We sell automation cells for assembly and parts handling, and our customers want a small arm that can work where there is dust and water spray.
We need a floor-mounted six-axis industrial arm, 300 a year.

1. Load and reach: carry 6 kg at the tool flange, with a working radius of 1,000 mm from the base axis to the wrist centre.
2. Movement: at least 300° round the base. The wrist bends at least 100° each way from straight, and the tool turns at least 300° each way.
3. Speed: at least 150°/s on the three main axes and 350°/s on the three wrist axes.
4. Repeatability: ±0.1 mm.
5. Duty: handling moves all day, two shifts.
6. Surroundings: IP65, 0 to 45 °C. No cable, hose or drive part may be exposed between the foot and the wrist.
7. Mass: no more than 60 kg, and it must be possible to lift it with a hoist.
8. Power: no more than 3 kW, from a control cabinet that is ordered separately.
9. If the power fails, the arm holds its load in any pose. It still knows its position afterwards, and also while any battery is out for 5 minutes.
10. Any motor can be changed on site without cutting or re-crimping a wire.
11. Two compressed-air lines, for 4 mm tube at 0.6 MPa, must be available on the forearm.
12. Tool face: ISO 9409-1-40-4-M6.
13. Foot: our stands have four M10 threads on a 160 × 186 mm rectangle centred on the base axis. Two 6 mm dowels stand 160 mm apart, 19 mm outside the front 186 mm row.
14. The maker has machining, sheet-metal, painting and assembly shops. It buys castings, forgings, mouldings, extrusions, heat treatment, plating, and standard drive and electrical parts from outside.

---

**What the load asks of each axis**

1. Link lengths. J2 stands 60 mm ahead of J1 and 345 mm above the floor. The upper arm is 450 mm. The forearm axis lies 60 mm above J3, and J5 is 490 mm ahead. The wrist centre reaches 60 + 450 + √(490² + 60²) = 1,004 mm. The flange is 90 mm further on.

2. Worst pose: arm stretched level. The load alone puts 6 × 9.81 × 1.033 = 61 N·m on J2 and 6 × 9.81 × 0.583 = 34 N·m on J3. With the castings and motors I estimate up to 169 and 65 N·m.

**Keeping six drives inside a slim arm**

3. Strain wave gears on every axis. A planetary gear with 3 arcminutes of play would let the wrist centre move 1,000 × 0.00087 = 0.9 mm about J1, far outside ±0.1 mm.

4. Motors beside the joints, driven by toothed belts. A 600 W motor in line with the J2 gear would end 45.5 + 27 + 140 = 212.5 mm from the arm's middle. Laid across the shoulder with a belt, it stays under a cover that ends at 106 mm.

5. Forked joints at J2, J3 and J5. At J2 and J3 the belts run on the near side and the cables pass through the far side, so neither crosses the other. At J5 one cheek carries the J5 drive and the other the J6 drive. A one-sided joint would have to take all tilting on one bearing or a close pair. In the J2 fork, a ball bearing and a crossed roller bearing stand 92.5 mm apart. If J1's whole 333 N·m peak tilted the arm, each would carry 333 / 0.0925 = 3.6 kN; the crossed roller's static rating is 22.3 kN, a ball bearing's of this size about 17 kN.

6. J5 and J6 motors in the forearm. A J6 motor on the wrist would be 91 mm long, more than the whole 90 mm from J5 to the flange, and its cables would have to cross J5. Instead a cross shaft and a mitre pair drive J6 through the J5 axis. The gears' 0.12 mm backlash on a 10 mm radius shrinks through the 50:1 reducer to 0.024 mm at 100 mm from the tool axis. The controller must correct J6 whenever J5 moves.

**Torque and speed, axis by axis**

7. Continuous torque is the lower of the gear's rating and what motor and belt deliver:
- J1: 133 N·m, peak 333. It lifts nothing. Stretched inertia is about 15 kg·m² (estimate), so the peak gives 22 rad/s².
- J2: 178 N·m against an estimated 169, so not yet shown. The next smaller gear gives 87 and fails.
- J3: 87 N·m against 65.
- J4 and J5: 16 N·m each, against 6 × 9.81 × 0.09 = 5.3 from the load.
- J6: 5.4 N·m, enough for 6 kg held 91 mm off the tool axis.

8. The fastest motor is J4's: 400°/s is 66.7 rpm, × 50 × 40/24 = 5,560 rpm, under the 6,000 limit.

9. Every motor has a brake. At J2 it holds 2.0 × 36/20 × 100 = 360 N·m, and at J3 1.5 × 24/20 × 100 = 180 N·m. J4 to J6 hold at least 0.35 × 50 = 17.5 N·m, above their ratings.

**Closing the joints without hurting their bearings**

10. The hub has to stand between the cheeks before the steel sleeve can enter its ball bearing, and then nothing can back the inner ring. A press fit would load the balls. The sleeve's nose is therefore 0.02 mm under the bore, slides in by hand and is held by retaining compound.

11. J1's lip seal runs on a hardened, ground ring, the others on ground, nickel-plated steel. Through the 2 mm gap between elbow and forearm, spray would reach the front of the J4 gear. A V-ring stretched over the gear's body therefore runs on the forearm's end face, and sealant covers the gear's steel outside the ring. Even at 0.1 N per mm of lip and a friction of 1, the ring drags with only π × 76 × 0.1 × 0.038 = 0.9 N·m; J4 has 16 N·m against the load's 5.3. Covers sit on nitrile gaskets 0.8 mm thick when squeezed, and their screws on bonded seals.

12. Polyurethane buffers end J2, J3 and J5. At J1 a lug meets a buffered steel pin. In a full-speed crash the pin's neck is meant to bend, which spares the castings, and the pin is renewed.

**Cables, air and position memory**

13. The harness rises through a 29 mm sleeve in the hollow J1 gear, passes 25 mm liners in J2 and J3, and a 15 mm sleeve in J4. No cable or hose crosses J5. Clips grip it at both ends of each twisted length.

14. The leads of J2 to J6 part at couplers in the base, those of J5 and J6 again in the elbow, and every motor has plugs. The air tubes part at unions beside the couplers and end at two ports on top of the forearm.

15. A lithium cell, changed from outside, backs up the encoders. While it is out, 0.22 F carries them: 0.3 mA × 480 s / 0.22 F = 0.65 V lost in 8 minutes.

**Making 300 a year**

- Base: sand-cast grey iron. No drive has to move it, so its weight does no harm there.
- Shoulder, upper arm, elbow, forearm, wrist body, covers and cap: sand-cast A356. Most are hollow, cored shapes, and the number suits patterns better than dies. The castings need draft from the parting plane and 2 mm of stock on machined faces.
- Sleeves, shafts, clamps, cartridges, cable bushes and tool flange: turned C45, with seal tracks and shaft journals ground. The J1 seal ring is turned stainless 420, the stop pin turned S355.
- Hub, pulley spacer and input caps: turned 6061. Cable sleeves and liners: turned acetal. Gaskets are cut from nitrile sheet, and the J1 stop's buffer from polyurethane tube.
- Motor plates, guard, coupler holders and closing plates: laser-cut sheet. The motor plates in the arm are aluminium, to carry heat to the castings. Slots give ±1.5 mm for belt tension.
- Bought: motors, gears, bearings, belts, pulleys, mitre gears, seals, buffers, connectors, clips and screws.

**Assembly and service**

1. Screw the J1 gear, hub and cable sleeve into the base; press in the lip seal.
2. Lower the shoulder with its seal ring, and screw it from below through holes in the deck. Fit the J1 motor and belt.
3. Slide the upper arm between the cheeks. Fit the far bearing, then sleeve, gear, input shaft, motor and belt from the near side. Repeat for the elbow.
4. Fit the J4 gear, coat its flange and screws with sealant, and stretch the V-ring over its body. Fit the J4 motor, the forearm, then the wrist with its gears, motors and belts.
5. Pull the harness through, plug it in, earth the castings from base to forearm, close the covers, run in, and set the zeros with pins in reamed 4 mm holes.

The J1 motor and belt are reached from below, with the robot laid down. To draw a sleeve, its bond is warmed, and its bearing and seal are renewed. Before a motor or belt of J2 or J3 comes off, the upper arm is set upright and the level forearm is hung from a hoist in a sling. If that motor is dead, the sling takes the weight where the arm has stopped; only then is the brake released, and the hoist brings the arm to this pose. Before one of J4 to J6 comes off, the tool is taken off.

**Check against the brief**

1. Reach: 1,004 mm, met. Load: to be tested. On the estimated masses J2 carries 6 kg with only 9 N·m spare, so a load more than about 150 mm ahead of the flange exceeds its rating when stretched. Before the test, the parts have to be weighed and the 169 N·m reworked; above 178, J2 needs a larger gear.
2. Movement: met; 340° at the base, ±120° bend, ±360° at the tool. The housings limit J2 to 100° back and 135° forward, and J3 to 70° down and 195° up.
3. Speed: the gearing allows 175°/s on the slowest main axis and 400°/s on the slowest wrist axis. Whether the motors keep enough torque at those speeds with the full load is to be tested.
4. Repeatability: to be tested.
5. Duty: to be tested. The J4 harness is the weak spot: it twists ±200° in about 235 mm; if it fails, J4's range must shrink. Gear life for two shifts has to be worked out from a real cycle.
6. IP65: not yet met at the J6 gear, elsewhere to be tested. Temperature: to be tested. Enclosure: met as far as the wrist; beyond the wrist, 14 mm of the J6 gear's steel housing is bare. It needs a coat against rust and a seal towards the tool flange, neither of which is in the model yet. The V-ring at J4 runs on machined aluminium, and the wear there belongs to the IP65 test.
7. Mass: 53 kg by estimate, to be weighed. Two M8 threads on the elbow take lifting eyes.
8. Power: motor ratings add up to 1.7 kW; even at 70% efficiency that draws 2.4 kW, met in continuous running. For peaks, the cabinet must be ordered with a common 3 kW limit.
9. Holding: met by the brake figures while the belts are whole, but missed when one breaks: the brakes act through the belts, so a broken belt frees its axis. Before release, J2 and J3 need a second power-off brake on the gear's input shaft, under deeper belt covers, and a sensor that trips the stop circuit when that shaft no longer turns with its motor. The size, seats and wiring of these brakes and sensors have to be worked out, and also whether J4 to J6 need the same, against a tool swinging down. The model does not yet have these second brakes, deeper covers and sensors. Position memory: 8 minutes calculated, to be tested against the encoder's lowest backup voltage.
10. Motor change: met, by plugs and couplers.
11. Air: met, two ports for 4 mm tube; tubes and unions must be ordered for 0.6 MPa.
12. Tool face: met, four M6 on a 40 mm circle, 25 mm recess, 6 mm pin hole.
13. Foot: met, 11 mm holes on 160 × 186 mm, 6 mm dowel holes 160 mm apart, 19 mm further out.
14. Making: met with these shops and suppliers, except that the small encoder backup board has to come from a circuit-board maker, and the crossed roller bearings of J2, J3 and J5 are a special order, with counterbored inner rings. A question for the buyer: may 300 such boards and 900 such bearings a year be bought outside the standard range?

Still open: J4 and J6 have no hard stops. The arm can reach its own base in some poses, and at some J4 angles a forearm cover reaches the upper arm before the J3 buffer acts. Only the controller guards these. Before release, J4 needs a stop that saves its harness, and the cabinet safety-rated limits for the rest.

design.py (build123d, millimetres) builds the pieces and their assembly, and ends with product, the parts list, where each made piece names the folder of its shop programs. Its other words: bodies: what moves as one, the first standing still; joins: how the copies of a body hold; joints: a tree, each at 0 in the pose drawn; couples: gears, screws, belts and cables; cables: drawn only; order: each copy with the way it comes from, and how far; show: about six seconds of the product at work; stands: false if it is held, hung or bolted down; mounted: what a wall, door or bench holds; yearly: how many are made in a year; spec: the ratings, loads, sizes and flows of such a product; drives: what moves each axis; tools: tool points with their payload. Part 1 of 4:

FILE: design.py
"""Enclosed six-axis arm: 6 kg payload, 1,000 mm working radius."""
import functools
import math
from bisect import bisect
from collections import namedtuple
from itertools import accumulate, cycle
from types import SimpleNamespace as Sizes

from build123d import *


# ---------------------------------------------------------------- axes
J2_OFFSET, J2_HEIGHT, UPPER_ARM, ELBOW_OFFSET, FOREARM, WRIST = 60, 345, 450, 60, 490, 90
NEAR, FAR, UP, DOWN, FRONT, REAR = (0, -1, 0), (0, 1, 0), (0, 0, 1), (0, 0, -1), (-1, 0, 0), (1, 0, 0)
STOCK = 2  # on cast faces that are machined
GASKET, GASKET_SHEET = 0.8, 1  # as squeezed, as cut
FIT = 0.04  # play of a pilot in its bore
SHAFT_PRESS, RING_PRESS, SEAL_PRESS = 0.006, 0.08, 0.3  # grip of a small shaft in its bearing (k5), of the seal ring, and on a lip seal
SLIP, PIN_PLAY = 0.02, 0.1  # play of a small bearing's outer ring in its seat and of a sleeve's nose in its bearing, and of a dowel in the piece that is put on it
FLOAT = 1  # between a floating bearing and the shoulder behind it
DRAW = 0.3  # an input shaft ends this far under each end screw's washer, so that the screw clamps
SHIM = 0.2  # the friction shim under a flexspline
SEAL_THICK = 1
SEAL_WASHER = {3: (3.6, 6, SEAL_THICK), 4: (4.5, 7, SEAL_THICK), 8: (8.7, 11.5, SEAL_THICK), 16: (17.4, 24, 1.5)}  # under the outside screws, the unions and the stop pin
LOCK_WASHER = (5.6, 1)  # DIN 7980 for M3, in the J6 unit's counterbores
LEAD = 0.5  # lead-in on seats and spigots

# ---------------------------------------------------------------- screws: pitch, clearance hole, head, head height, key (ISO 4762)
Thread = namedtuple("Thread", "pitch clear head high key")
M = {3: Thread(0.5, 3.4, 5.5, 3, 2.5), 4: Thread(0.7, 4.5, 7, 4, 3), 5: Thread(0.8, 5.5, 8.5, 5, 4), 6: Thread(1, 6.6, 10, 6, 5), 8: Thread(1.25, 9, 13, 8, 6),
     16: Thread(1.5, 17, 24, 16, 14)}
WASHER, SMALL_WASHER = {3: (9, 0.8), 4: (12, 1), 5: (15, 1.2)}, {3: (6, 0.5), 4: (9, 0.8), 5: (10, 1), 8: (16, 1.6)}  # ISO 7093; ISO 7092 for M3, else ISO 7089
Ring = namedtuple("Ring", "pcd count m length start", defaults=(0,))  # a circle of screws
Dowel = namedtuple("Dowel", "d long r angle")  # ISO 2338, pressed in by half its length
LINER = Sizes(bore=25, seat=8.3, hole=32, collar=3, inside=15, outside=29, play=0.2)  # lines the cables' way through J2 and J3; its ends are measured from the hub's face
ZERO_D, ZERO_DEEP = 4, 5  # a reamed hole on each side of every joint; a gauge's pins enter both only in the pose as drawn

# ---------------------------------------------------------------- bought units
MOTOR_60 = dict(frame=60, corner=79, pcd=70, m=5, holes=(45, 135, 225, 315), flange=7, pilot=50, pilot_high=3, shaft=14, shaft_long=30, key=5, encoder=50, encoder_long=28, leads=8)
MOTOR_40 = dict(frame=40, corner=54, pcd=46, m=4, holes=(45, 225), flange=5, pilot=30, pilot_high=2.5, shaft=8, shaft_long=25, key=3, encoder=32, encoder_long=28, leads=23)
SERVO_600 = Sizes(name="Servo motor 600 W", watts=600, torque=1.91, brake=2.0, long=140, grams=2100, shaft_grams=170, **MOTOR_60)
SERVO_400 = Sizes(name="Servo motor 400 W", watts=400, torque=1.27, brake=1.5, long=118, grams=1500, shaft_grams=140, **MOTOR_60)
SERVO_100 = Sizes(name="Servo motor 100 W", watts=100, torque=0.32, brake=0.35, long=91, grams=600, shaft_grams=35, **MOTOR_40)
CUP_32 = Sizes(size=32, series="high-torque", ratio=100, efficiency=0.7, rated=178, peak=400, od=110, wide=14, teeth_d=81.28, deep=23.8, boss=52, boss_high=3.2, bore=26, hub=31.4, hub_high=6.2, grams=(445, 178, 267))  # it bears 433; the drive limits it
CUP_25 = Sizes(size=25, series="high-torque", ratio=100, efficiency=0.7, rated=87, peak=204, od=85, wide=10, teeth_d=63.5, deep=21.8, boss=40, boss_high=3, bore=20, hub=25.1, hub_high=5.2, grams=(210, 84, 126))
CUP_17 = Sizes(size=17, series="standard", ratio=50, efficiency=0.7, rated=16, peak=34, od=60, wide=6.5, teeth_d=43.18, deep=21.4, boss=27.2, boss_high=3.6, bore=11, hub=18.8, hub_high=4.6, grams=(75, 30, 45))
HOLLOW_32 = Sizes(size=32, ratio=100, efficiency=0.65, rated=137, peak=333, od=147, flange=11, body=115, deep=32.5, out_high=25, long=65.5, bore=36, shaft=44, out_d=97, in_d=54,
                  screws=Ring(132, 12, 5, 20, 15), out_screws=Ring(72, 12, 5, 16), in_screws=Ring(45, 6, 4, 55), out_thread=7.5, in_thread=4.5, grams=(3060, 900, 400))
HOLLOW_17 = Sizes(size=17, ratio=50, efficiency=0.7, rated=16, peak=34, od=84, flange=7, body=64, deep=28.5, out_high=20, long=56.5, bore=19, shaft=24, out_d=54, in_d=32,
                  screws=Ring(74, 12, 3, 16, 15), out_screws=Ring(40, 12, 3, 14, 15), in_screws=Ring(25.5, 6, 3, 14), out_thread=4.5, in_thread=4.5, grams=(700, 200, 100))
UNIT_14 = Sizes(size=14, ratio=50, efficiency=0.65, rated=5.4, peak=18, od=56, long=28, out_d=39, out_high=31.5, sink=4, screws=Ring(48, 6, 3, 35), out_screws=Ring(18, 6, 3, 12),
                dowel=Dowel(4, 8, 15, 180), grams=(230, 110, 30))
ROLLER_35 = Sizes(d=35, od=95, wide=15, split=66, sink=4.4, outer=Ring(83, 8, 4, 20, 22.5), inner=Ring(45, 8, 4, 30, 22.5), seal=(55, 72, 7), static=22.3, grams=(230, 390))
ROLLER_20 = Sizes(d=20, od=70, wide=12, split=41.5, sink=3.3, outer=Ring(57, 6, 3, 16), inner=Ring(28, 6, 3, 25), seal=(35, 47, 5), static=8.35, grams=(85, 205))
BALL = {"685": (5, 11, 5), "686": (6, 13, 5), "688": (8, 16, 5), "6801": (12, 21, 5), "6900": (10, 22, 6), "6901": (12, 24, 6)}
LEAD_PLUG = Sizes(wide=10, high=8, long=14, key=1.5, barb=0.4, apart=6.3)
COUPLER = Sizes(wide=12.5, high=10.5, long=24, mouth=16, sheet=2, flange=1, barb=0.5, play=0.2)  # an in-line socket for a lead plug, which latches in a window in sheet; mouth: how far it stands out
UNION = Sizes(m=8, thread=8, collar=3, tail=15, hole=8.4, nut=4)  # a bulkhead union with a push-in end on each side
CLIP = Sizes(wide=12, over=14.4, ring=2.3, legs=1.8, hole=5.3, m=4, engaged=4.2)  # rubber-lined P-clips
TRUNK_CLIP, ARM_CLIP_D, WRIST_CLIP = 16, 13, 11  # their bores, each about 1 under its bundle: 17 up to J2, 14 up to J4, and 12 beyond
MITRE = Sizes(module=1, teeth=20, face=4.5, bore=6, hub=16, back=20, set_at=16)
BUFFER, WRIST_BUFFER = Sizes(d=25, high=12, m=6, stud=10, domed=False), Sizes(d=12, high=10, m=4, stud=6, domed=True)
Stop = namedtuple("Stop", "x z angle feet")  # a buffer's seat, the way it looks, and where its boss stands on the casting

# ---------------------------------------------------------------- the three pitch joints
# gap, hub, rim: half widths of the fork's gap, of the hub and of the cheeks. Other heights run outward from the near cheek's inner face.
# grip: of the hub on its ball bearing, which is shrunk in with retaining compound; the grip lasts to about 70 C. port: the radius of the grease port.
# tail_end: the screw, and its washer, that clamps the tail bearing's inner ring and the wave generator against the input shaft's collar.
J2 = Sizes(name="J2", gear=CUP_32, roller=ROLLER_35, gap=45.5, hub=43, rim=77, floor=10, far_floor=10, pilot=90.02, flange=114, flange_top=16, seat=13, sleeve_bore=84,
           bearing=(90, 115, 13), grip=0.06, seal=7, cap=4, port=36, clamp=4, clamp_boss=26.5, tail="6801", head="6901", keys=(4, 4), end=(5, 12), tail_end=(5, 12, WASHER[5]),
           spline_screws=Ring(100, 12, 5, 30, 15), cup_screws=Ring(40, 8, 8, 20), sleeve_screws=None)
J3 = Sizes(name="J3", gear=CUP_25, roller=ROLLER_35, gap=52.5, hub=50, rim=76, floor=9, far_floor=10, pilot=86, flange=102, flange_top=14, seat=12, sleeve_bore=65,
           bearing=(70, 86, 8), grip=0.05, seal=5, cap=4, port=27, clamp=3, clamp_boss=19.5, tail="688", head="6900", keys=(2, 3), end=(4, 10), tail_end=(5, 8, SMALL_WASHER[5]),
           spline_screws=Ring(75, 12, 4, 20), cup_screws=Ring(30, 8, 6, 16), sleeve_screws=Ring(94, 12, 4, 12, 15))
J5 = Sizes(name="J5", gear=CUP_17, roller=ROLLER_20, gap=34, hub=32, rim=49, floor=7, far_floor=8, pilot=64, flange=77, flange_top=11, seat=9, sleeve_bore=45,
           bearing=(50, 65, 7), grip=0.03, seal=4, cap=4.5, port=19, clamp=3, clamp_boss=13, tail="685", head="688", keys=(2, 2), end=(3, 8), tail_end=(3, 5, SMALL_WASHER[3]),
           spline_screws=Ring(54, 12, 3, 16), cup_screws=Ring(19, 6, 3, 12), sleeve_screws=Ring(70, 8, 3, 10, 22.5))
for joint in (J2, J3, J5):
    joint.top = joint.seat + joint.gear.wide  # the circular spline's outer face
    joint.web = joint.seat - joint.gear.deep  # where the flexspline bears on the hub
    joint.depth = joint.seal + joint.bearing[2]  # of the hub's bearing seat
    joint.far_seat = joint.roller.seal[2] + 0.3  # the depth of the far seal's seat
    joint.pulley = joint.top + BALL[joint.head][2] + 3


def belt_drive(pitch, width, small, large, teeth, angle):
    """A toothed belt on two pulleys. The motor stands at `angle` from the driven axis, as far off as the belt's length allows."""
    r1, r2, span = large * pitch / math.tau, small * pitch / math.tau, teeth * pitch / 2
    for _ in range(20):
        lean = math.asin((r1 - r2) / span)
        span = (teeth * pitch - r1 * (math.pi + 2 * lean) - r2 * (math.pi - 2 * lean)) / (2 * math.cos(lean))
    return Sizes(pitch=pitch, width=width, small=small, large=large, teeth=teeth, angle=angle, span=span, lean=lean, wide=width + 3,
                 u=span * math.cos(math.radians(angle)), v=span * math.sin(math.radians(angle)))


# ---------------------------------------------------------------- belts and motor plates
BELT_1, BELT_2, BELT_3 = belt_drive(5, 12, 24, 40, 79, -9), belt_drive(5, 12, 20, 36, 78, -62.5), belt_drive(5, 9, 20, 24, 103, -85.5)
BELT_4, BELT_5, BELT_6 = belt_drive(3, 9, 24, 40, 63, -90), belt_drive(3, 6, 20, 30, 112, 0), belt_drive(3, 6, 24, 24, 158, 0)
SLIDE, BELT_EFFICIENCY = 1.5, 0.97  # SLIDE: each way in the slots, to tighten a belt
# Over the whole slide, the motors and their plates stay 2 clear of every face that is left as cast.
# turn: where the motor's sockets look. edge: round each slot. tail: M4 threads for what holds the harness. In the arm the plates are aluminium, which carries the motors' heat to the castings.
SHEET, ALUMINIUM = "mild steel S235", "aluminium 6061-T6"
PLATE_1 = Sizes(motor=SERVO_400, belt=BELT_1, material=SHEET, level=45, thick=6, m=5, length=16, screws=[(-47, 18), (-20, -39), (8, -39)], edge=7, turn=-90, tail=[])
PLATE_2 = Sizes(motor=SERVO_600, belt=BELT_2, material=ALUMINIUM, level=66, thick=8, m=5, length=18, screws=[(-42, 14), (-18, 42), (38.5, -21)], edge=8, turn=90, tail=[])
PLATE_3 = Sizes(motor=SERVO_400, belt=BELT_3, material=ALUMINIUM, level=65, thick=8, m=5, length=18, screws=[(-29, 41), (22, 41), (-40, -18)], edge=9, turn=-90, tail=[])
PLATE_4 = Sizes(motor=SERVO_100, belt=BELT_4, material=ALUMINIUM, level=-33, thick=6, m=4, length=14, screws=[(u, v) for u in (-30, 30) for v in (-44, -58)], edge=7, turn=0, tail=[(-16.5, -40), (16.5, -40)])
PLATE_5 = Sizes(motor=SERVO_100, belt=BELT_5, material=ALUMINIUM, level=42, thick=6, m=4, length=14, screws=[(-14, -29), (-14, 29), (14, -29), (14, 29)], edge=8, turn=90, tail=[(40, -14)])
PLATE_6 = Sizes(**{**vars(PLATE_5), "belt": BELT_6, "turn": -90})
J4_FORK, J4_SIGHT = [(16, 16, 5), (32, -31, -6), (30, -44, 7), (30, -58, 7), (16, -60, 5)], (16, -24, 7)  # half of the J4 plate, which forks round the harness, and the hole through which its belt is tried
J4_NOTCH = (0, -46, -11)

# ---------------------------------------------------------------- base, about the foot of J1
BASE_HIGH, BASE_R, BASE_WALL, BOTTOM_PLATE = 186, 104.5, 6, 3
FOOT = [(-89, -89, 22), (76, -91, 20), (76, 91, 20), (-89, 89, 22)]
FOOT_TOP, ANCHOR_D, ANCHORS = 19, 11, [(x, y) for x in (-80, 80) for y in (-93, 93)]
BOX_END, BOX_HALF, BOX_HIGH = 153, 73, 172
DECK, DECK_THICK, DECK_END = 120, 12, 82
TABLE_SEAL, TABLE_SEAL_AT = (180, 200, 8), 177
HATCH_HALF, HATCH_LOW, HATCH_HIGH = 53, 20, 156
HATCH_SCREWS = [(y, z) for y in (-59, 59) for z in (24, 88, 152)] + [(0, 12), (0, 161)]
BOTTOM_SCREWS = [(-97, -62), (-97, 62), (-52, -99), (-52, 99), (52, -99), (52, 99), (143, -64), (143, 64)]
DOWELS, DOWEL_D = [(-99, -80), (-99, 80)], 6
EARTH_LUG, EARTH_LUG_FACE, TRUNK_EARTH = (47, 109), 147, (-29, 88, 40)
STOP_R, STOP_PAD, STOP_D, STOP_HIGH = 128, 179, 22, 17
STOP_PIN = Sizes(d=12, collar=24, collar_high=4.5, flats=19, flats_high=3, m=16, foot=14, run_out=2.5)
EARTH_TERMINAL = (141, 19, STOP_PAD)
HUB_D, HUB_FLANGE, HUB_TOP, HUB_PILOT, HUB_SCREWS, HUB_DOWEL = 174, 10, 176, 90, Ring(162, 8, 6, 20, 22.5), Dowel(6, 16, 81, 0)
SEAL_RING_BORE, SEAL_RING_HIGH = 176, 13
GUARD_AT, GUARD_THICK, GUARD_POSTS = 21, 1.5, [(-80, 0), (0, -80), (62, -52)]
J1_ZERO_R, J1_ZERO_ANGLE = 106, 35
COUPLER_LEVEL, COUPLER_POSTS, BASE_CLIP = 57, [(58, 34), (-33.5, 58)], (-65, 48, 25)
BASE_COUPLERS, BASE_UNIONS = [(39 - 13 * k, y) for k in range(5) for y in (77, 62)], [(54, 52), (54, 68)]  # power and signal of J2 to J6, and the air
AIR_INLETS, INLET_WALL = [(108, BOX_HALF - 3, z) for z in (78, 60)], 7  # in the rear box's far wall, well above the J1 belt

# ---------------------------------------------------------------- shoulder, about J2. Outlines are circles (x, z, r) joined by tangents; r < 0 is hollow
TABLE_R, TABLE_LOW, TABLE_HIGH, TABLE_UNDER = 111, 187, 194, 186.5
LUG = [(-75, -158, -152, -4, 4, 3), (-64, -158.2, -144, -8, 8, 2.8), (-52, -158.4, -138, -15, 15, 2.6), (-36, -158.6, -133, -25, 25, 2.6), (-2, -158.8, -128, -40, 40, 2.6)]
SHOULDER_RIM = [(0, 0, 68), (-68, -97, -38), (-8, -141, 8), (110, -141, 8), (-162, -143, 278)]
SHOULDER_CHEEK = [SHOULDER_RIM[0], SHOULDER_RIM[1], (-7, -148, 8), (110, -148, 8), SHOULDER_RIM[4]]
SHOULDER_CROWN = [(4, 6, 50), (-90, -150, -126), (44, -138, 6), (102, -138, 6), (-162, -143, 268)]
SHOULDER_POCKET = [(0, 0, 54), (-68, -97, -50), (0, -138.5, 6), (102.5, -138.5, 6), (-162, -143, 268)]
HUMP = [(20, -97, 20), (0, -156, 8), (108, -156, 8), (78, -90.5, 20), (37, -91, 20)]
HUMP_ROOM = [(20, -97, 14), (9, -152, 8), (97, -152, 8), (82, -84.5, 8.5), (35, -84.5, 8)]
SHOULDER_WINDOW = [(14, -96, 10), (12, -136.5, 7.5), (86, -136.5, 7.5), (83, -84, 7.5), (35, -84.5, 7.5)]
SHOULDER_CLIP, SHOULDER_EARTH = (32.5, J2.gap + J2.floor, -70), (-12, 60, -70)
J2_STOPS = [Stop(113.5, -91, 70, [(92, -96), (106, -136)]), Stop(-17.5, -105.5, 124, [(-4, -136), (6, -104)])]
SHOULDER_COVER = Sizes(rim=SHOULDER_RIM, crown=SHOULDER_CROWN, joint=J2, high=25, m=4, seat=8, length=16,
                       screws=[(-38, 54), (42, 48), (88, -35), (113, -140), (-13, -140), (-27, -78)], bosses=[(0, 0, 17), (BELT_2.u, BELT_2.v, 20)])

# ---------------------------------------------------------------- upper arm, about J2. Rows: along, from, to, near, far, fullness
ARM_HUB_R = 66
ARM = [(18, -61, 59, -40, 40, 3.6), (60, -55, 55, -40, 40, 3.6), (100, -47, 52, -40, 40, 3.6), (125, -47, 56, -42, 42, 3.6), (160, -46, 61, -52, 52, 3.6),
       (200, -47, 63, -65, 65, 3.8), (240, -49, 63, -68, 68, 4), (275, -49, 63, -68, 68, 4), (298, -43, 63, -68, 68, 4)]
ARM_ROOM = [(12, -52, 51, -32, 32, 3.6), (60, -47, 48, -33, 33, 3.6), (100, -41, 45, -34, 34, 3.6), (125, -40, 48.5, -35.5, 35.5, 3.6), (160, -40, 53, -44, 44, 3.6),
            (200, -42, 55, -50, 50, 4.5), (240, -44, 56, -51, 51, 5), (272, -43, 56, -51, 51, 5), (291, -39, 56, -51, 51, 5)]
ARM_WINDOW = [(-22, 270, 14), (-18, 224, 13), (30, 223, 14), (34, 270, 14)]
ARM_RIM = [(0, 0, 61), (-151, -75, -100), (-8, -216, 41), (26, -222, 35)]  # this and the next about J3
ARM_CROWN = [(5, 2, 46), (-512, -230, -500), (11, -228, 20), (28, -224, 25)]
ARM_CLIP, ARM_EARTH = (-3, J3.gap + J3.floor - 1, UPPER_ARM - 156), (28, 65, UPPER_ARM - 120)  # about J2; the wall across the fork lies behind the clip's thread
J3_STOPS = [Stop(-35, -136, 160, [(-37, -155), (-4, -155)]), Stop(26.5, -142, 45, [(4, -155), (35, -155)])]  # about J3; the front one clears the forearm's corners as J4 turns
ARM_COVER = Sizes(rim=ARM_RIM, crown=ARM_CROWN, joint=J3, high=26, m=4, seat=8, length=16,
                  screws=[(-56, -2), (-6, 56), (56, 7), (56, -149), (12, -254), (-44, -202)], bosses=[(0, 0, 16), (BELT_3.u, BELT_3.v, 16)])

# ---------------------------------------------------------------- elbow, about J3
ELBOW = [(-135, 88, 25), (-135, 29, 25), (-91, -13, -16), (-45, -37, 24), (64, -34, 25), (-60, -5, 148), (36, 88, 24), (-25, 407, -300)]
ELBOW_HALF, ELBOW_EDGE, ELBOW_WALL, ELBOW_HUB_R = 48, 20, 5.5, 50
ELBOW_NOSE, ELBOW_SEAM, J4_SEAT, J4_WALL = -102, 52, -86, 12
ELBOW_PADS = [([(-78, 117, 7), (-97, 105, 4), (-48, 102, 4)], 32), ([(38, 110, 5), (26, 110, 5), (18, 102, 4), (43, 102, 4)], 22)]
EYES, ELBOW_ZERO = [(-79.5, 0, 121), (32, 0, 114)], (0, 20, 108)  # M8 eye bolts lift the robot level as it is drawn
CAP_SCREWS, CAP_SEAT, CAP_WALL, SILL = [(-39, 30), (39, 30), (-37, -41), (37, -41), (0, 86)], 8, 4, -31
ELBOW_CLIP, ELBOW_EARTHS, J4_BOSS = (3, -38), [(19, -43), (-19, -43)], 13  # on the sill; the bosses under the J4 motor plate
BRACKET = Sizes(half=24, tray=42, ears=60, notch=11, wall=26, top=77.5, radius=2, clip=(-14, 8))  # for the couplers; clip: where it stands, and its spacer
ELBOW_COUPLERS, ELBOW_UNIONS = [(y, z) for y in (-15.5, 15.5) for z in (55.5, 69)], [(0, 54), (0, 69.5)]  # power and signal of J5 and J6, and the air

# ---------------------------------------------------------------- forearm and wrist, about J5
FOREARM_END, FOREARM_WALL, CROTCH, COVER_END, PLUG_D = 386, 13, 66, 277, 50
FORE = [(CROTCH, -47, 48, -52, 52, 3.4), (100, -54, 57, -54, 54, 3.4), (170, -59, 62, -56, 56, 3.4), (220, -59, 62, -56, 56, 3.4), (270, -57, 56, -52, 52, 3.5),
        (300, -56, 51, -48, 48, 3.6), (340, -56, 51, -48, 48, 3.6), (FOREARM_END + 2 * STOCK, -56, 53, -48, 48, 3.6)]
FORE_ROOM = [(CROTCH + 6, -42, 43, -34, 34, 5), (100, -48, 50, -34, 34, 5), (170, -53, 56, -34, 34, 4), (220, -53, 56, -34, 34, 4), (265, -50, 49, -35, 35, 4),
             (300, -49, 45, -41, 41, 3.6), (340, -49, 45, -42, 42, 3.6), (FOREARM_END - FOREARM_WALL, -49, 47, -42, 42, 3.6)]
COLLAR = [(279, -59, 59, -53.5, 53.5, 3.4), (292, -58.5, 59, -53, 53, 3.4), (301, -56, 55, -49.5, 49.5, 3.4), (312, -51, 47, -44, 44, 3.2)]
FORE_RIM = [(-22, 27, 22), (-8, -14, 36), (185, 943, 1000), (268, -46, 9), (268, 43, 9), (185, -945, 1000)]
FORE_CROWN = [(-15, 21, 14), (-4, -10, 26), (185, 957, 1000), (264, -34, 7), (264, 31, 7), (185, -959, 1000)]
SWELL = [(83, -34, 10), (260, -32, 12), (256, 24, 15), (255, -240, 277)]
FORE_COVER = Sizes(rim=FORE_RIM, crown=FORE_CROWN, joint=J5, high=25, m=3, seat=6, length=12,
                   screws=[(x, z) for x in (2, 86, 166, 260) for z in (-60, 60)], bosses=[])
DIMPLE, DIMPLE_SIZE, PIPS, PIP_R = (62, -7), (17, 12), [(91, 20), (119, 20)], 6
COVER_WALL = 4
AIR_PORTS, AIR_SEAT = (160, 185), 60.5
FOREARM_PLUG, ELBOW_PLUG = (367, -48, 20), (45, -ELBOW_HALF, 48)
FOREARM_SEAT, FOREARM_EARTH, J5_STOPS = 374.5, (260, 44, 30), [(CROTCH, 0, z) for z in (-38, 38)]
WRIST_R, NECK_D, NECK_END, J6_SEAT = 40, 63, 58, 41
FLANGE = Sizes(d=56, rim=50, step=6, recess=25, recess_deep=6, pilot=3, holes=Ring(40, 4, 6, 8, 45), pin=6)  # ISO 9409-1-40-4-M6


# ================================================================ outlines and lofts
def tangents(circles, inset=0.0):
    """The arcs (start, middle, end, radius) of an outline, anticlockwise, drawn `inset` inside itself."""
    normals, arcs = [], []
    for (x1, y1, r1), (x2, y2, r2) in zip(circles, circles[1:] + circles[:1]):
        normals.append(math.atan2(y2 - y1, x2 - x1) - math.acos((r1 - r2) / math.hypot(x2 - x1, y2 - y1)))
    for k, (x, y, r) in enumerate(circles):
        a, turn = normals[k - 1], (normals[k] - normals[k - 1]) % math.tau - math.tau * (r < 0)
        radius = max(r - inset, 1.5) if r > 0 else r - inset
        back = (radius - r + inset) / math.cos(turn / 2) if r > 0 else 0
        x, y = x - back * math.cos(a + turn / 2), y - back * math.sin(a + turn / 2)
        arcs.append((*((x + radius * math.cos(t), y + radius * math.sin(t)) for t in (a, a + turn / 2, a + turn)), radius))
    return arcs


def outline(circles, inset=0.0):
    arcs, edges = tangents(circles, inset), []
    for (start, middle, end, _), following in zip(arcs, arcs[1:] + arcs[:1]):
        edges += [Edge.make_three_point_arc(start, middle, end), Edge.make_line(end, following[0])]
    return Wire(edges)


def shifted(circles, x, y):
    return [(u + x, v + y, r) for u, v, r in circles]


def oblong(x, y, wide, high, r):
    return [(x + i * (wide / 2 - r), y + j * (high / 2 - r), r) for i, j in ((-1, -1), (1, -1), (1, 1), (-1, 1))]


def curve(controls, count=7):
    """Even steps along a Bezier curve."""
    n = len(controls) - 1
    return [tuple(sum(math.comb(n, i) * t ** i * (1 - t) ** (n - i) * c[k] for i, c in enumerate(controls)) for k in range(len(controls[0])))
            for t in (s / (count - 1) for s in range(count))]


def slab(circles, levels, plane=Plane.XZ, ruled=True):
    """A loft of one outline through levels (height, inset). On the XZ plane heights run toward the near side."""
    return Solid.make_loft([plane.offset(high) * outline(circles, inset) for high, inset in levels], ruled)


def drafted(circles, half, inset=0.0, draft=1.2):
    """An outline drawn both ways from the parting."""
    lean = half * math.tan(math.radians(draft))
    return slab(circles, [(-half, inset + lean), (0, inset), (half, inset + lean)])


def on_rim(circles, inset, points):
    """Points moved onto the line that runs `inset` inside an outline."""
    rim = outline(circles, inset)
    return [(round(p.X, 1), round(p.Y, 1)) for p in (rim.closest_points(Vertex(x, y, 0))[0] for x, y in points)]


def section(x, y0, y1, z0, z1, n, slope):
    """The outline across X at x. n: 2 an ellipse, 6 nearly square. Both halves lean in from the parting by slope."""
    y, half, edges = (y0 + y1) / 2, (y1 - y0) / 2, []
    for high in (z1, z0):
        lean, turns = slope * abs(high), [k * math.pi / 400 for k in range(401)]
        rise = [abs(math.sin(t)) ** (2 / n) if 0 < k < 400 else 0 for k, t in enumerate(turns)]
        fine = [Vector(x, y + (half - lean * r) * math.copysign(abs(math.cos(t)) ** (2 / n), math.cos(t)), high * r) for t, r in zip(turns, rise)]
        run = [0, *accumulate((b - a).length for a, b in zip(fine, fine[1:]))]
        spots = [(bisect(run, s := run[-1] * k / 12) - 1, s) for k in range(1, 12)]
        points = [fine[0], *(fine[i] + (fine[i + 1] - fine[i]) * ((s - run[i]) / (run[i + 1] - run[i])) for i, s in spots), fine[-1]]
        ways = [Vector(0, -lean, way * high).normalized() * (run[-1] / 12) for way in (1, -1)]
        edges.append(Edge.make_spline(points, ways, parameters=list(range(13)), scale=False))
    return Wire(edges)


def even(rows, count):
    """Rows at even steps, on curves that pass through the given ones and never overshoot them."""
    steps = [b[0] - a[0] for a, b in zip(rows, rows[1:])]
    rates = [[(v - u) / h for u, v in zip(a, b)] for a, b, h in zip(rows, rows[1:], steps)]
    slopes = [rates[0], *([2 * p * q / (p + q) if p * q > 0 else 0 for p, q in zip(a, b)] for a, b in zip(rates, rates[1:])), rates[-1]]
    for i in range(count):
        x = rows[0][0] + i * sum(steps) / (count - 1)
        k = min(bisect([r[0] for r in rows], x) - 1, len(steps) - 1)
        t, h = (x - rows[k][0]) / steps[k], steps[k]
        yield [(1 + 2 * t) * (1 - t) ** 2 * a + t * (1 - t) ** 2 * h * p + t * t * (3 - 2 * t) * b + t * t * (t - 1) * h * q for a, b, p, q in zip(rows[k], rows[k + 1], slopes[k], slopes[k + 1])]


def body(rows, plane=Plane.XZ, count=15):
    """A smooth solid through rows, parted at y = 0."""
    return Solid.make_loft([plane * section(*row, math.tan(math.radians(1.5))) for row in even(rows, count)])


def turned(profile, at=(0, 0, 0), way=UP):
    """A solid of revolution from (diameter, height) corners."""
    face = Face(Wire.make_polygon([(d / 2, 0, z) for d, z in profile]))
    return Solid.revolve(face, 360, Axis.Z).transform_shape(frame(at, way).reverse_transform)


def frame(at, way):
    """The plane at a point that looks along `way`."""
    return Plane(at, x_dir=(0, 0, 1) if way[0] and way[1] else (0, 1, 0) if way[0] else (1, 0, 0), z_dir=way)


def peg(at, way, d, long, end=None):
    return turned([(0, 0), (d, 0), (end or d, long), (0, long)], at, way)


def block(x0, x1, y0, y1, z0, z1):
    return Solid.make_box(x1 - x0, y1 - y0, z1 - z0, Plane((x0, y0, z0)))


def polar(r, angle):
    return r * math.cos(math.radians(angle)), r * math.sin(math.radians(angle))


def spots(ring):
    return [polar(ring.pcd / 2, ring.start + 360 * k / ring.count) for k in range(ring.count)]


def laid(at, way, points):
    """Points of a plane, in the piece's coordinates."""
    return [tuple(frame(at, way).from_local_coords((u, v, 0))) for u, v in points]


# ================================================================ machined features, which the programs read too
Bore = namedtuple("Bore", "name at way d depth cored island over fit", defaults=(0, 0, 0, False))  # over: stock above the mouth
Holes = namedtuple("Holes", "name points way d depth m thread over flat", defaults=(0, 0, 0, False))


def tapped(name, points, way, m, engaged, through=False):
    """Blind threads run 1.6 pitches past the screw's tip, and the drill 1.6 more. Through ones go through `engaged`."""
    pitch = M[m].pitch
    thread = math.ceil((engaged + (2 if through else 1.6) * pitch) * 10) / 10
    return Holes(name, points, way, round(m - pitch, 1), math.ceil((thread + 1.6 * pitch) * 10) / 10, m, thread)


def cleared(name, points, way, m, depth):
    return Holes(name, points, way, M[m].clear, depth + 0.5)


def dowel_spot(dowel):
    return polar(dowel.r, dowel.angle)


def dowel_hole(dowel, at, way):
    """In the face through `at`, which looks along `way`."""
    return Holes("dowel hole, reamed", laid(at, way, [dowel_spot(dowel)]), way, dowel.d + PIN_PLAY, dowel.long / 2 + 1)


def zero_hole(at, way, deep=ZERO_DEEP):
    return Holes("zero pin hole, reamed", [at], way, ZERO_D, deep, over=1)


def cutters(feature):
    """What a feature takes away."""
    f = feature
    if isinstance(f, Bore):
        mouth = [(f.d, -LEAD), (f.d + 2 * LEAD, 0)] if f.fit else [(f.d, 0)]
        above = [(mouth[-1][0], f.over)] if f.over else []
        return [turned([(f.island, -f.depth), (f.d, -f.depth), *mouth, *above, (f.island, f.over)], f.at, f.way)]
    thread = [(f.d, -f.thread), (f.m, -f.thread)] if f.m else []
    return [turned([(0, -f.depth - (0 if f.flat else 0.3 * f.d)), (f.d, -f.depth), *thread, (f.m or f.d, f.over + 0.2), (0, f.over + 0.2)], p, f.way) for p in f.points]


def machine(features):
    """Cuts the features from the part that is being built."""
    for feature in features:
        add(cutters(feature), mode=Mode.SUBTRACT, clean=False)


def fork_cuts(j, z=0):
    """Seats and threads in both cheeks of a fork."""
    near, far, r = (lambda high: (0, -j.gap - high, z)), (lambda high: (0, j.gap + high, z)), j.roller
    ring, cheek = j.sleeve_screws or j.spline_screws, j.rim - j.gap
    return [Bore("sleeve pocket", near(cheek), NEAR, j.flange + 1, cheek - j.floor, cored=j.pilot - 6),
            Bore("sleeve seat", near(j.floor), NEAR, j.pilot, j.floor + 1, cored=j.pilot - 6, fit=True),
            tapped("sleeve screws", laid(near(j.floor), NEAR, spots(ring)), NEAR, ring.m, j.floor, True),
            Bore("roller bearing seat", far(j.far_floor + 5), FAR, r.od, 5, cored=r.seal[1] - 6, over=cheek - j.far_floor - 5, fit=True),
            Bore("seal seat", far(j.far_floor), FAR, r.seal[1], j.far_seat, cored=r.seal[1] - 6, fit=True),
            tapped("roller bearing screws", laid(far(j.far_floor), FAR, spots(r.outer)), FAR, r.outer.m, j.far_floor, True)]


def hub_cuts(j, far_bore, far_depth, cored):
    """Bearing seat, web and threads of the hub that turns in a fork."""
    face, web, g, r = (0, -j.hub, 0), (0, SHIM - j.gap - j.web, 0), j.gear, j.roller
    return [Bore("bearing seat", face, NEAR, j.bearing[1] - j.grip, j.depth, island=g.boss + 3, fit=True),
            Bore("bearing relief", (0, j.depth - j.hub, 0), NEAR, j.bearing[1] - 6, 1, island=g.boss + 3),
            Bore("web", face, NEAR, g.boss + 6, j.hub - j.gap - j.web + SHIM),
            Bore("clamp pilot", web, NEAR, g.bore, 4, fit=True),
            tapped("flexspline screws", laid(web, NEAR, spots(j.cup_screws)), NEAR, j.cup_screws.m, j.cup_screws.length - j.clamp - g.boss_high - SHIM),
            Bore("far pilot", (0, j.hub, 0), FAR, far_bore, far_depth, cored=cored, fit=True),
            tapped("far screws", laid((0, j.hub, 0), FAR, spots(r.inner)), FAR, r.inner.m, r.inner.length - r.wide + r.sink - j.far_floor - j.gap + j.hub)]


def liner_hub_cuts(j):
    """A hub through which the cables run: the pilot's floor holds the liner's collar."""
    cored = LINER.hole - 5
    return [*hub_cuts(j, j.roller.d, LINER.seat, cored), Bore("liner hole", (0, j.hub - LINER.seat, 0), FAR, LINER.hole, LINER.inside - LINER.seat, cored=cored)]


def fork_core(j, z=0):
    """The cored holes in both cheeks, with their prints."""
    return [peg((0, way[1] * (j.gap - 6), z), way, d - 5, j.rim - j.gap + 20, d - 6) for way, d in ((NEAR, j.pilot), (FAR, j.roller.seal[1]))]


def plate_screws(plate):
    return [(plate.belt.u + u, plate.belt.v + v) for u, v in plate.screws]


def plate_cuts(plate, way, z=0, wall=0):
    """Spot faces and threads for a motor plate. wall: they go through one this thick."""
    points = [(x, way[1] * plate.level, z + v) for x, v in plate_screws(plate)]
    return [Holes("motor pads", points, way, 3 * plate.m + 1, 0, over=STOCK + 1, flat=True), tapped("motor plate screws", points, way, plate.m, wall or plate.length - plate.thick - 1, wall > 0)]


def clip_cuts(at, way=FAR, pad=10):
    """Spot face and blind thread for a harness clip."""
    return [Holes("clip pad", [at], way, pad, 0, over=STOCK + 1, flat=True), tapped("clip screw", [at], way, CLIP.m, CLIP.engaged)]


def earth_cuts(at, way=FAR):
    """A bare pad and a thread of its own for the earth wire."""
    return [Holes("earth pad", [at], way, 14, 0, over=STOCK + 1, flat=True), tapped("earth screw", [at], way, 4, 5.2)]


def earth_boss(at):
    return peg((at[0], at[1] + STOCK, at[2]), NEAR, 11, 8, 12)


def stop_way(stop):
    x, z = polar(1, stop.angle)
    return x, 0, z


def stop_boss(stop, z=0):
    """A gusset between the cheeks, which carries a buffer."""
    ends = [(stop.x + u - a, stop.z + v - b) for (a, b) in [polar(2, stop.angle)] for u, v in (polar(BUFFER.d / 2 - 0.5, stop.angle + turn) for turn in (90, -90))]
    x0, z0 = (sum(c) / 4 for c in zip(*ends, *stop.feet))
    corners = sorted(ends + stop.feet, key=lambda p: math.atan2(p[1] - z0, p[0] - x0))
    return slab([(x, z + v, 2) for x, v in corners], [(way * (BUFFER.d / 2 + 1), 0) for way in (-1, 1)])


def stop_threads(stops, z=0):
    return [tapped("buffer stud", [(stop.x, 0, z + stop.z)], stop_way(stop), BUFFER.m, BUFFER.stud) for stop in stops]


def cover_screws(cover):
    return on_rim(cover.rim, cover.m + 0.5, cover.screws)


def rim_cuts(cover, z=0):
    return [tapped("cover screws", [(x, way[1] * cover.joint.rim, z + v) for x, v in cover_screws(cover)], way, cover.m, cover.length - cover.seat - GASKET - SEAL_THICK) for way in (NEAR, FAR)]


def both(shape):
    return [shape, shape.mirror(Plane.XZ)]


def cheek(circles, j):
    """The near cheek of a fork: drafted, with a round inner edge."""
    with BuildPart() as part:
        add(slab(circles, [(j.gap, (j.gap - j.rim - STOCK) / 50), (j.rim + STOCK, 0)]))
        fillet(part.faces().sort_by(Axis.Y)[-1].edges(), 4)
    return part.part


def pocket(circles, inset, floor, j, top=14):
    """The room in a near cheek, with the print of its core."""
    return slab(circles, [(floor, inset + 3.5), (floor + 1, inset + 1.7), (floor + 3.5, inset + 0.6), (j.rim + STOCK + top, inset - 0.2)])


# ================================================================ base
STOP_SEAT = STOP_PAD + SEAL_WASHER[STOP_PIN.m][2]  # under the stop pin's collar
STOP_RUN_OUT = STOP_PIN.run_out + M[STOP_PIN.m].pitch + STOP_PAD - STOP_SEAT


def base_cuts():
    h, p = HOLLOW_32, PLATE_1
    pads, posts = [(x, y, p.level) for x, y in plate_screws(p)], [(x, y, GUARD_AT) for x, y in GUARD_POSTS]
    shelf = [(x, y, COUPLER_LEVEL) for x, y in COUPLER_POSTS]
    return [Bore("seal seat", (0, 0, BASE_HIGH), UP, TABLE_SEAL[1], BASE_HIGH - TABLE_SEAL_AT, cored=180, fit=True),
            Bore("deck", (0, 0, DECK + STOCK + 1), UP, HUB_D + 4, STOCK + 1, cored=h.body - 8),
            Bore("reducer seat", (0, 0, DECK), UP, h.body, DECK_THICK + 1, cored=h.body - 8, fit=True),
            tapped("reducer screws", laid((0, 0, DECK), UP, spots(h.screws)), UP, h.screws.m, DECK_THICK, True),
            Holes("driver holes", laid((0, 0, DECK), UP, spots(HUB_SCREWS)), UP, 11, DECK_THICK + 1),
            Holes("stop pad", [(STOP_R, 0, STOP_PAD)], UP, STOP_PIN.collar + 6, 0, over=STOCK + 1, flat=True),
            Holes("stop pin's run-out", [(STOP_R, 0, STOP_PAD)], UP, M[STOP_PIN.m].clear, STOP_RUN_OUT, flat=True),
            tapped("stop pin", [(STOP_R, 0, STOP_PAD)], UP, STOP_PIN.m, STOP_PAD - BOX_HIGH + BASE_WALL, True),
            Holes("earth terminal's pad", [EARTH_TERMINAL], UP, 14, 0, over=STOCK + 1, flat=True),
            tapped("earth terminal", [EARTH_TERMINAL], UP, 4, 7.2),
            zero_hole((*polar(J1_ZERO_R, J1_ZERO_ANGLE), BASE_HIGH), UP),
            Holes("guard pads", posts, DOWN, 16, 0, over=STOCK + 1, flat=True),
            tapped("guard screws", posts, DOWN, 4, 8 - GUARD_THICK),
            Holes("coupler plate pads", shelf, DOWN, 16, 0, over=STOCK + 1, flat=True),
            tapped("coupler plate screws", shelf, DOWN, 4, 8 - COUPLER.sheet),
            *clip_cuts(BASE_CLIP, DOWN, 16), *earth_cuts(TRUNK_EARTH, DOWN),
            Holes("air inlet seats", AIR_INLETS, FAR, 20, 0, over=STOCK + 1, flat=True),
            tapped("air inlets", AIR_INLETS, FAR, UNION.m, INLET_WALL, True),
            Holes("anchor holes", [(x, y, BOTTOM_PLATE) for x, y in ANCHORS], DOWN, ANCHOR_D, FOOT_TOP - BOTTOM_PLATE + 1),
            Holes("dowel holes, reamed", [(x, y, BOTTOM_PLATE) for x, y in DOWELS], DOWN, DOWEL_D, 10),
            tapped("bottom plate screws", [(x, y, BOTTOM_PLATE) for x, y in BOTTOM_SCREWS], DOWN, 4, 7),
            Holes("motor pads", pads, DOWN, 16, 0, over=STOCK + 1, flat=True),
            tapped("motor plate screws", pads, DOWN, p.m, p.length - p.thick - 1),
            Holes("earth pad", [(EARTH_LUG_FACE, *EARTH_LUG)], REAR, 12, 0, over=STOCK + 1, flat=True),
            tapped("earth screw", [(EARTH_LUG_FACE, *EARTH_LUG)], REAR, 4, 6),
            tapped("connector plate screws", [(BOX_END, y, z) for y, z in HATCH_SCREWS], REAR, 4, BASE_WALL + 1, True)]


@functools.cache
def base_skin():
    low, lean = BOTTOM_PLATE - STOCK, math.tan(math.radians(1.05))
    box = oblong(BOX_END + STOCK - 60, 0, 120, 2 * BOX_HALF, 8)
    with BuildPart() as skin:
        add(peg((0, 0, low), UP, 2 * (BASE_R + lean * BASE_HIGH), BASE_HIGH + STOCK - low, 2 * BASE_R))
        add(Solid.make_loft([Plane.XY.offset(z) * outline(shifted(box, inset, 0), inset)
                             for z, inset in ((low, 0), (BOX_HIGH - 4, 3), (BOX_HIGH - 1.2, 4.2), (BOX_HIGH, 7))], True))
        fillet([edge for edge in skin.edges(Select.NEW) if edge.center().Z > low + 1], 4)
        add(slab(FOOT, [(low, 0), (FOOT_TOP - 3, 0.4), (FOOT_TOP - 1, 1.2), (FOOT_TOP, 3)], Plane.XY))
        add(slab(oblong(123, 0, 50, 52, 6), [(BOX_HIGH - 3, 0), (STOP_PAD - 2.5, 0.5), (STOP_PAD - 1.5, 1.5)], Plane.XY))  # spreads the stop's load to the round wall and the back
        for (x, y, _), d in (((STOP_R, 0, 0), STOP_PIN.collar + 2), (EARTH_TERMINAL, 10)):  # bosses, off which water runs
            add(peg((x, y, BOX_HIGH), UP, d + 0.6, STOP_PAD + STOCK - BOX_HIGH, d))
        add(peg((*polar(J1_ZERO_R, J1_ZERO_ANGLE), BOX_HIGH - 3), UP, 13, BASE_HIGH + STOCK - BOX_HIGH + 2.5, 12))
    return skin.part


@functools.cache
def base_room():
    """One core, with prints below, above and behind"""
    r, under, p = BASE_R - BASE_WALL, DECK - DECK_THICK, PLATE_1
    with BuildPart() as room:
        add(turned([(0, -20), (2 * r + 5, -20), (2 * r + 6, 0), (2 * r + 3, under - 4), (2 * r - 5, under), (HOLLOW_32.body - 6, under), (HOLLOW_32.body - 6, DECK + STOCK),
                    (2 * r - 5, DECK + STOCK), (2 * r + 2, DECK + STOCK + 4), (2 * r, BOX_HIGH - 8), (186, TABLE_SEAL_AT - 4), (185, BASE_HIGH + 20), (0, BASE_HIGH + 20)]))
        inner = BOX_END - BASE_WALL
        add(Solid.make_loft([Plane.XY.offset(z) * outline(oblong((DECK_END + inner) / 2, 0, inner - DECK_END, 2 * (BOX_HALF - wall), 5), inset)
                             for z, wall, inset in ((-19, BASE_WALL - 1, 0), (BOX_HIGH - BASE_WALL - 2, BASE_WALL + 2, 0), (BOX_HIGH - BASE_WALL, BASE_WALL + 2, 2))], True))
        add(slab(oblong(80, 0, 50, 2 * (BOX_HALF - BASE_WALL - 3), 5), [(-18, 0), (under - 1, 0)], Plane.XY))
        add(slab(oblong(0, (HATCH_LOW + HATCH_HIGH) / 2, 2 * HATCH_HALF, HATCH_HIGH - HATCH_LOW, 8), [(inner - 5, 0), (BOX_END + 20, 0)], Plane.YZ))
        for x, y in plate_screws(p):
            add(peg((x, y, p.level - STOCK), UP, 12, (BOX_HIGH if x > DECK_END else DECK - 2) - p.level + STOCK, 13), mode=Mode.SUBTRACT)
            if x > DECK_END:
                add(block(x - 4, x + 4, 3 - BOX_HALF, y, p.level + 1, BOX_HIGH), mode=Mode.SUBTRACT)
        posts = [*((x, y, GUARD_AT) for x, y in GUARD_POSTS), *((x, y, COUPLER_LEVEL) for x, y in COUPLER_POSTS), BASE_CLIP]
        add([peg((x, y, z - STOCK), UP, 11, DECK - z, 14) for x, y, z in posts], mode=Mode.SUBTRACT)
        x, y, z = TRUNK_EARTH
        add([peg((x, y, z - STOCK), UP, 11, 15), block(x - 4, x + 4, y, BASE_R, z + 1, z + 12)], mode=Mode.SUBTRACT)
        (x, y, high), (_, _, low) = AIR_INLETS
        add(slab(oblong(x, (low + high) / 2, 26, high - low + 26, 10), [(-BOX_HALF, 0), (INLET_WALL - y, 1)]), mode=Mode.SUBTRACT)
        (y, z), lug = EARTH_LUG, EARTH_LUG_FACE + STOCK
        add([peg((lug, y, z), FRONT, 11, 15), block(lug - 14, lug - STOCK - 1, y, BOX_HALF, z - 4, z + 4)], mode=Mode.SUBTRACT)
        for x, y in BOTTOM_SCREWS[-2:]:
            add(peg((x, y, -25), UP, 13, 43), mode=Mode.SUBTRACT)
    return room.part


def make_base():
    with BuildPart() as base:
        add(base_skin())
        add(base_room(), mode=Mode.SUBTRACT)
        add([block(-200, 200, -200, 200, -20, BOTTOM_PLATE), block(-200, 200, -200, 200, BASE_HIGH, 200)], mode=Mode.SUBTRACT)
        add(block(BOX_END, 200, -100, 100, -20, 200), mode=Mode.SUBTRACT)
        machine(base_cuts())
    return base.part


# ================================================================ shoulder
TABLE_AXIS = (J2_OFFSET, 0, -J2_HEIGHT)
SHOULDER_SILL = TABLE_HIGH + 1.5 - J2_HEIGHT  # the rims are faced down to here
PORT_WAY = (polar(1, 55)[0], 0, polar(1, 55)[1])
SHOULDER_PORT = tapped("test port", [(68.5 * PORT_WAY[0], -J2.gap - 18, 68.5 * PORT_WAY[2])], PORT_WAY, 5, 11, True)._replace(over=1)
SHOULDER_JIG = [SHOULDER_PORT, *stop_threads(J2_STOPS), zero_hole((-0.5 - SHOULDER_RIM[0][2], 54, 0), FRONT)]  # drilled in a jig

def shoulder_cuts():
    under, (x, y) = (J2_OFFSET, 0, HUB_TOP - J2_HEIGHT), polar(J1_ZERO_R, J1_ZERO_ANGLE)
    return [*fork_cuts(J2), *rim_cuts(SHOULDER_COVER), *plate_cuts(PLATE_2, NEAR), *clip_cuts(SHOULDER_CLIP), *earth_cuts(SHOULDER_EARTH),
            Bore("seal ring seat", under, DOWN, 2 * TABLE_R + 10, TABLE_UNDER - HUB_TOP, island=SEAL_RING_BORE),
            zero_hole((J2_OFFSET + x, y, TABLE_UNDER - J2_HEIGHT), DOWN, TABLE_HIGH - TABLE_UNDER + 1), dowel_hole(HUB_DOWEL, under, DOWN),
            Bore("hub pilot", under, DOWN, HUB_PILOT, 10, cored=HUB_PILOT - 6, fit=True),
            tapped("hub screws", laid(under, DOWN, spots(HUB_SCREWS)), DOWN, HUB_SCREWS.m, HUB_SCREWS.length - HUB_FLANGE)]


@functools.cache
def shoulder_skin():
    d = 2 * TABLE_R
    with BuildPart() as skin:
        add(drafted(oblong(J2_OFFSET, 0, 300, 2 * (J2_HEIGHT - HUB_TOP + 3.5), 5), 120, draft=1.05) &
            turned([(0, HUB_TOP - 5), (SEAL_RING_BORE + 4, HUB_TOP - 5), (SEAL_RING_BORE + 4, TABLE_LOW - 3), (d, TABLE_LOW - 2), (d, TABLE_HIGH - 3), (d - 2, TABLE_HIGH - 1), (d - 6, TABLE_HIGH), (140, TABLE_HIGH + 1.4), (0, TABLE_HIGH + 3)], TABLE_AXIS))
        add(drafted(HUMP, J2.gap + 8))
        fillet(skin.edges(Select.NEW), 4)
        add(both(cheek(SHOULDER_CHEEK, J2)))
        add(body(LUG, count=7))
        add([stop_boss(stop) for stop in J2_STOPS])
    return skin.part


@functools.cache
def shoulder_room():
    """The motor's room, both cheek pockets and the way down to J1"""
    p = PLATE_2
    with BuildPart() as room:
        add(pocket(SHOULDER_POCKET, 0, J2.gap + J2.floor + 1.5, J2))
        add([peg((x, -J2.gap, z), NEAR, 15, p.level + STOCK - J2.gap, 14) for x, z in plate_screws(p)], mode=Mode.SUBTRACT)
        add(pocket(SHOULDER_POCKET, 0, J2.gap + J2.floor + 1.5, J2).mirror(Plane.XZ))
        add([peg((0, J2.gap, 0), FAR, J2.roller.od + 15, J2.far_floor + 5), earth_boss(SHOULDER_EARTH)], mode=Mode.SUBTRACT)
        add(drafted(HUMP_ROOM, J2.gap + 2, draft=0.5))
        add(slab(SHOULDER_WINDOW, [(-J2.rim, 0.3), (-J2.gap + 2, 0.3)]))
        add(slab(oblong(BELT_2.u, BELT_2.v, 66, 67.5, 7), [(J2.gap - 2, 0), (J2.rim, 0)]))
        add(peg((J2_OFFSET, 0, HUB_TOP - J2_HEIGHT - 25), UP, HUB_PILOT - 5, 38))
        add(fork_core(J2))
    return room.part


def make_shoulder():
    with BuildPart() as shoulder:
        add(shoulder_skin())
        add(shoulder_room(), mode=Mode.SUBTRACT)
        add(both(block(-100, 200, J2.rim, J2.rim + 5, SHOULDER_SILL, 100)), mode=Mode.SUBTRACT)
        add(block(-100, 200, -150, 150, -200, HUB_TOP - J2_HEIGHT), mode=Mode.SUBTRACT)
        machine([*shoulder_cuts(), *SHOULDER_JIG])
    return shoulder.part


# ================================================================ upper arm
UPRIGHT = Plane((0, 0, 0), x_dir=UP, z_dir=FAR)
ARM_JIG = [*stop_threads(J3_STOPS, UPPER_ARM), zero_hole((0.8 - ARM_HUB_R, 35, 0), FRONT), zero_hole((0, 60, UPPER_ARM + ARM_RIM[0][2] + 0.4), UP)]  # drilled in a jig


def upper_arm_cuts():
    return [*liner_hub_cuts(J2), *fork_cuts(J3, UPPER_ARM), *rim_cuts(ARM_COVER, UPPER_ARM), *plate_cuts(PLATE_3, NEAR, UPPER_ARM),
            *clip_cuts(ARM_CLIP), *earth_cuts(ARM_EARTH)]


def barrel(r, half):
    """A drafted hub about Y, with stock on its faces."""
    high, d = half + STOCK, 2 * r - half / 22
    return turned([(0, -high), (d - 6, -high), (d, 3.5 - high), (2 * r, 0), (d, high - 3.5), (d - 6, high), (0, high)], way=NEAR)


def hub_pocket(j):
    """The cast groove round a hub's web."""
    top, floor = j.hub + STOCK + 1, j.hub - j.depth + 0.5
    return turned([(j.gear.boss + 7, floor), (j.bearing[1] - 7, floor), (j.bearing[1] - 4, top), (0, top), (0, j.gap + j.web + STOCK), (j.gear.boss + 5, j.gap + j.web + STOCK)], way=NEAR)


@functools.cache
def upper_arm_skin():
    with BuildPart() as skin:
        add(body(ARM, UPRIGHT))
        add(barrel(ARM_HUB_R, J2.hub))
        add(both(cheek(shifted(ARM_RIM, 0, UPPER_ARM), J3)))
        add([stop_boss(stop, UPPER_ARM) for stop in J3_STOPS])
        add(hub_pocket(J2), mode=Mode.SUBTRACT)
    return skin.part


@functools.cache
def upper_arm_room():
    """The hollow from the J2 hub to the fork, and both cheek pockets"""
    p, rim, web, far = PLATE_3, shifted(ARM_RIM, 0, UPPER_ARM), J2.hub - J2.depth - 9, J2.hub - 13
    with BuildPart() as hollow:
        add(body(ARM_ROOM, UPRIGHT))
        add(peg((0, -web - 1, 0), NEAR, J2.bearing[1] + 13, 40), mode=Mode.SUBTRACT)
        add(turned([(0, -far), (112, -far), (118, 3 - far), (118, web - 3), (112, web), (0, web)], way=NEAR))
        add([peg((0, 1 - web, 0), NEAR, J2.gear.boss + 4, 3, J2.gear.boss + 16),
             peg((0, far, 0), FAR, J2.roller.inner.pcd + 10, 5, J2.roller.inner.pcd + 20)], mode=Mode.SUBTRACT)  # pads behind both rings of blind threads
        add(peg((0, 20, 0), FAR, LINER.hole - 4, J2.hub, LINER.hole - 5))
    with BuildPart() as room:
        add(pocket(rim, 10, J3.gap + J3.floor + 0.5, J3))
        add([peg((x, -J3.gap, UPPER_ARM + z), NEAR, 15, p.level + STOCK - J3.gap, 14) for x, z in plate_screws(p)], mode=Mode.SUBTRACT)
        add(peg((0, -J3.gap, UPPER_ARM), NEAR, J3.flange + 8, J3.floor + STOCK), mode=Mode.SUBTRACT)
        add(pocket(rim, 10, J3.gap + J3.floor + 0.5, J3).mirror(Plane.XZ))
        add([peg((0, J3.gap, UPPER_ARM), FAR, J3.roller.od + 13, J3.far_floor + 5), earth_boss(ARM_EARTH)], mode=Mode.SUBTRACT)
        add(hollow.part)
        add(slab(oblong(BELT_3.u, UPPER_ARM + BELT_3.v, 65, 67.5, 7), [(25, 0), (J3.rim, 0)]))
        add(slab(ARM_WINDOW, [(-J3.rim, 0), (-25, 0)]))
        add(fork_core(J3, UPPER_ARM))
    return room.part


def make_upper_arm():
    with BuildPart() as arm:
        add(upper_arm_skin())
        add(upper_arm_room(), mode=Mode.SUBTRACT)
        add(both(block(-100, 100, J3.rim, 100, 150, 550)), mode=Mode.SUBTRACT)
        add(both(peg((0, J2.hub, 0), FAR, 2 * ARM_HUB_R + 4, 10)), mode=Mode.SUBTRACT)
        machine([*upper_arm_cuts(), *ARM_JIG])
    return arm.part


# ================================================================ elbow and its cap
J4_MOTOR = (PLATE_4.level + PLATE_4.thick, 0, ELBOW_OFFSET + BELT_4.v)  # the middle of its flange
J4_PADS = laid((PLATE_4.level, *J4_MOTOR[1:]), FRONT, PLATE_4.screws)
J4_BOSSES = [(y, (low + high) / 2, high - low) for (_, y, low), (_, _, high) in (J4_PADS[:2], J4_PADS[2:])]  # each takes two screws


def elbow_cuts():
    h, seat, p = HOLLOW_17, (J4_SEAT, 0, ELBOW_OFFSET), PLATE_4
    return [*liner_hub_cuts(J3),
            Bore("reducer pocket", (ELBOW_NOSE, 0, ELBOW_OFFSET), FRONT, h.od + 1, J4_SEAT - ELBOW_NOSE, cored=h.body - 6),
            Bore("reducer seat", seat, FRONT, h.body, J4_WALL + 1, cored=h.body - 6, fit=True),
            tapped("reducer screws", laid(seat, FRONT, spots(h.screws)), FRONT, h.screws.m, J4_WALL, True),
            zero_hole((J4_SEAT + J4_WALL / 2, ELBOW_HALF, ELBOW_OFFSET), FAR), zero_hole(ELBOW_ZERO, UP),
            *(f for at in EYES for f in (Holes("eye bolt seat", [at], UP, 20, 0, over=4, flat=True), tapped("eye bolt", [at], UP, 8, 13))),
            tapped("test port", [ELBOW_PLUG], NEAR, 5, ELBOW_WALL + 1, True),
            tapped("cap screws", [(ELBOW_SEAM, y, z) for y, z in CAP_SCREWS], REAR, 4, 16 - CAP_SEAT - GASKET - SEAL_THICK),
            Holes("motor pads", [*J4_PADS, *((p.level, y, z) for y, z, _ in J4_BOSSES)], REAR, 16, 0, over=STOCK + 1, flat=True),
            tapped("motor plate screws", J4_PADS, REAR, p.m, p.length - p.thick - SMALL_WASHER[p.m][1]),
            tapped("clip and earth screws", [(ELBOW_SEAM, y, z) for y, z in (ELBOW_CLIP, *ELBOW_EARTHS)], REAR, 4, 5.2)]


def elbow_shape(wall=0.0, taper=0.0):
    """Housing and cap as one round-edged body. taper: the sides close in behind the seam."""
    half, edge = ELBOW_HALF - wall, ELBOW_EDGE - wall

    def wire(high, inset):
        lean = taper * high / half
        return Plane((ELBOW_SEAM, -high, 0), x_dir=(1, lean, 0), z_dir=(lean, -1, 0)) * outline(shifted(ELBOW, -ELBOW_SEAM, 0), wall + inset)

    rounding = [(half - edge + edge * math.sin(t) / math.sin(1.45), 0.6 + (edge - 0.6) * (1 - math.cos(t)) / (1 - math.cos(1.45))) for t in (1.45 * k / 6 for k in range(7))]
    middle = Solid.make_loft([wire(-rounding[0][0], 0.6), wire(0, 0), wire(*rounding[0])], True)
    sides = both(Solid.make_loft([wire(*level) for level in rounding]))
    faces = [face for solid in (middle, *sides) for face in solid.faces() if face.geom_type != GeomType.PLANE or face.area < 15000 or abs(face.center().Y) > half - edge / 2]
    return Solid(Shell(faces))


@functools.cache
def elbow_skin():
    with BuildPart() as skin:
        add(elbow_shape())
        add(barrel(ELBOW_HUB_R, J3.hub))
        for circles, half in ELBOW_PADS:
            pad = slab(circles, curve([(0, 0), (half * 0.7, 0.5), (half, 3)], 4), ruled=False)
            add(pad.fuse(pad.mirror(Plane.XZ)))
        add(drafted(oblong((ELBOW_NOSE + ELBOW_SEAM) / 2, 30, ELBOW_SEAM - ELBOW_NOSE + 2 * STOCK + 2, 300, 5), 60, draft=1.05), mode=Mode.INTERSECT)
        add(hub_pocket(J3), mode=Mode.SUBTRACT)
    return skin.part
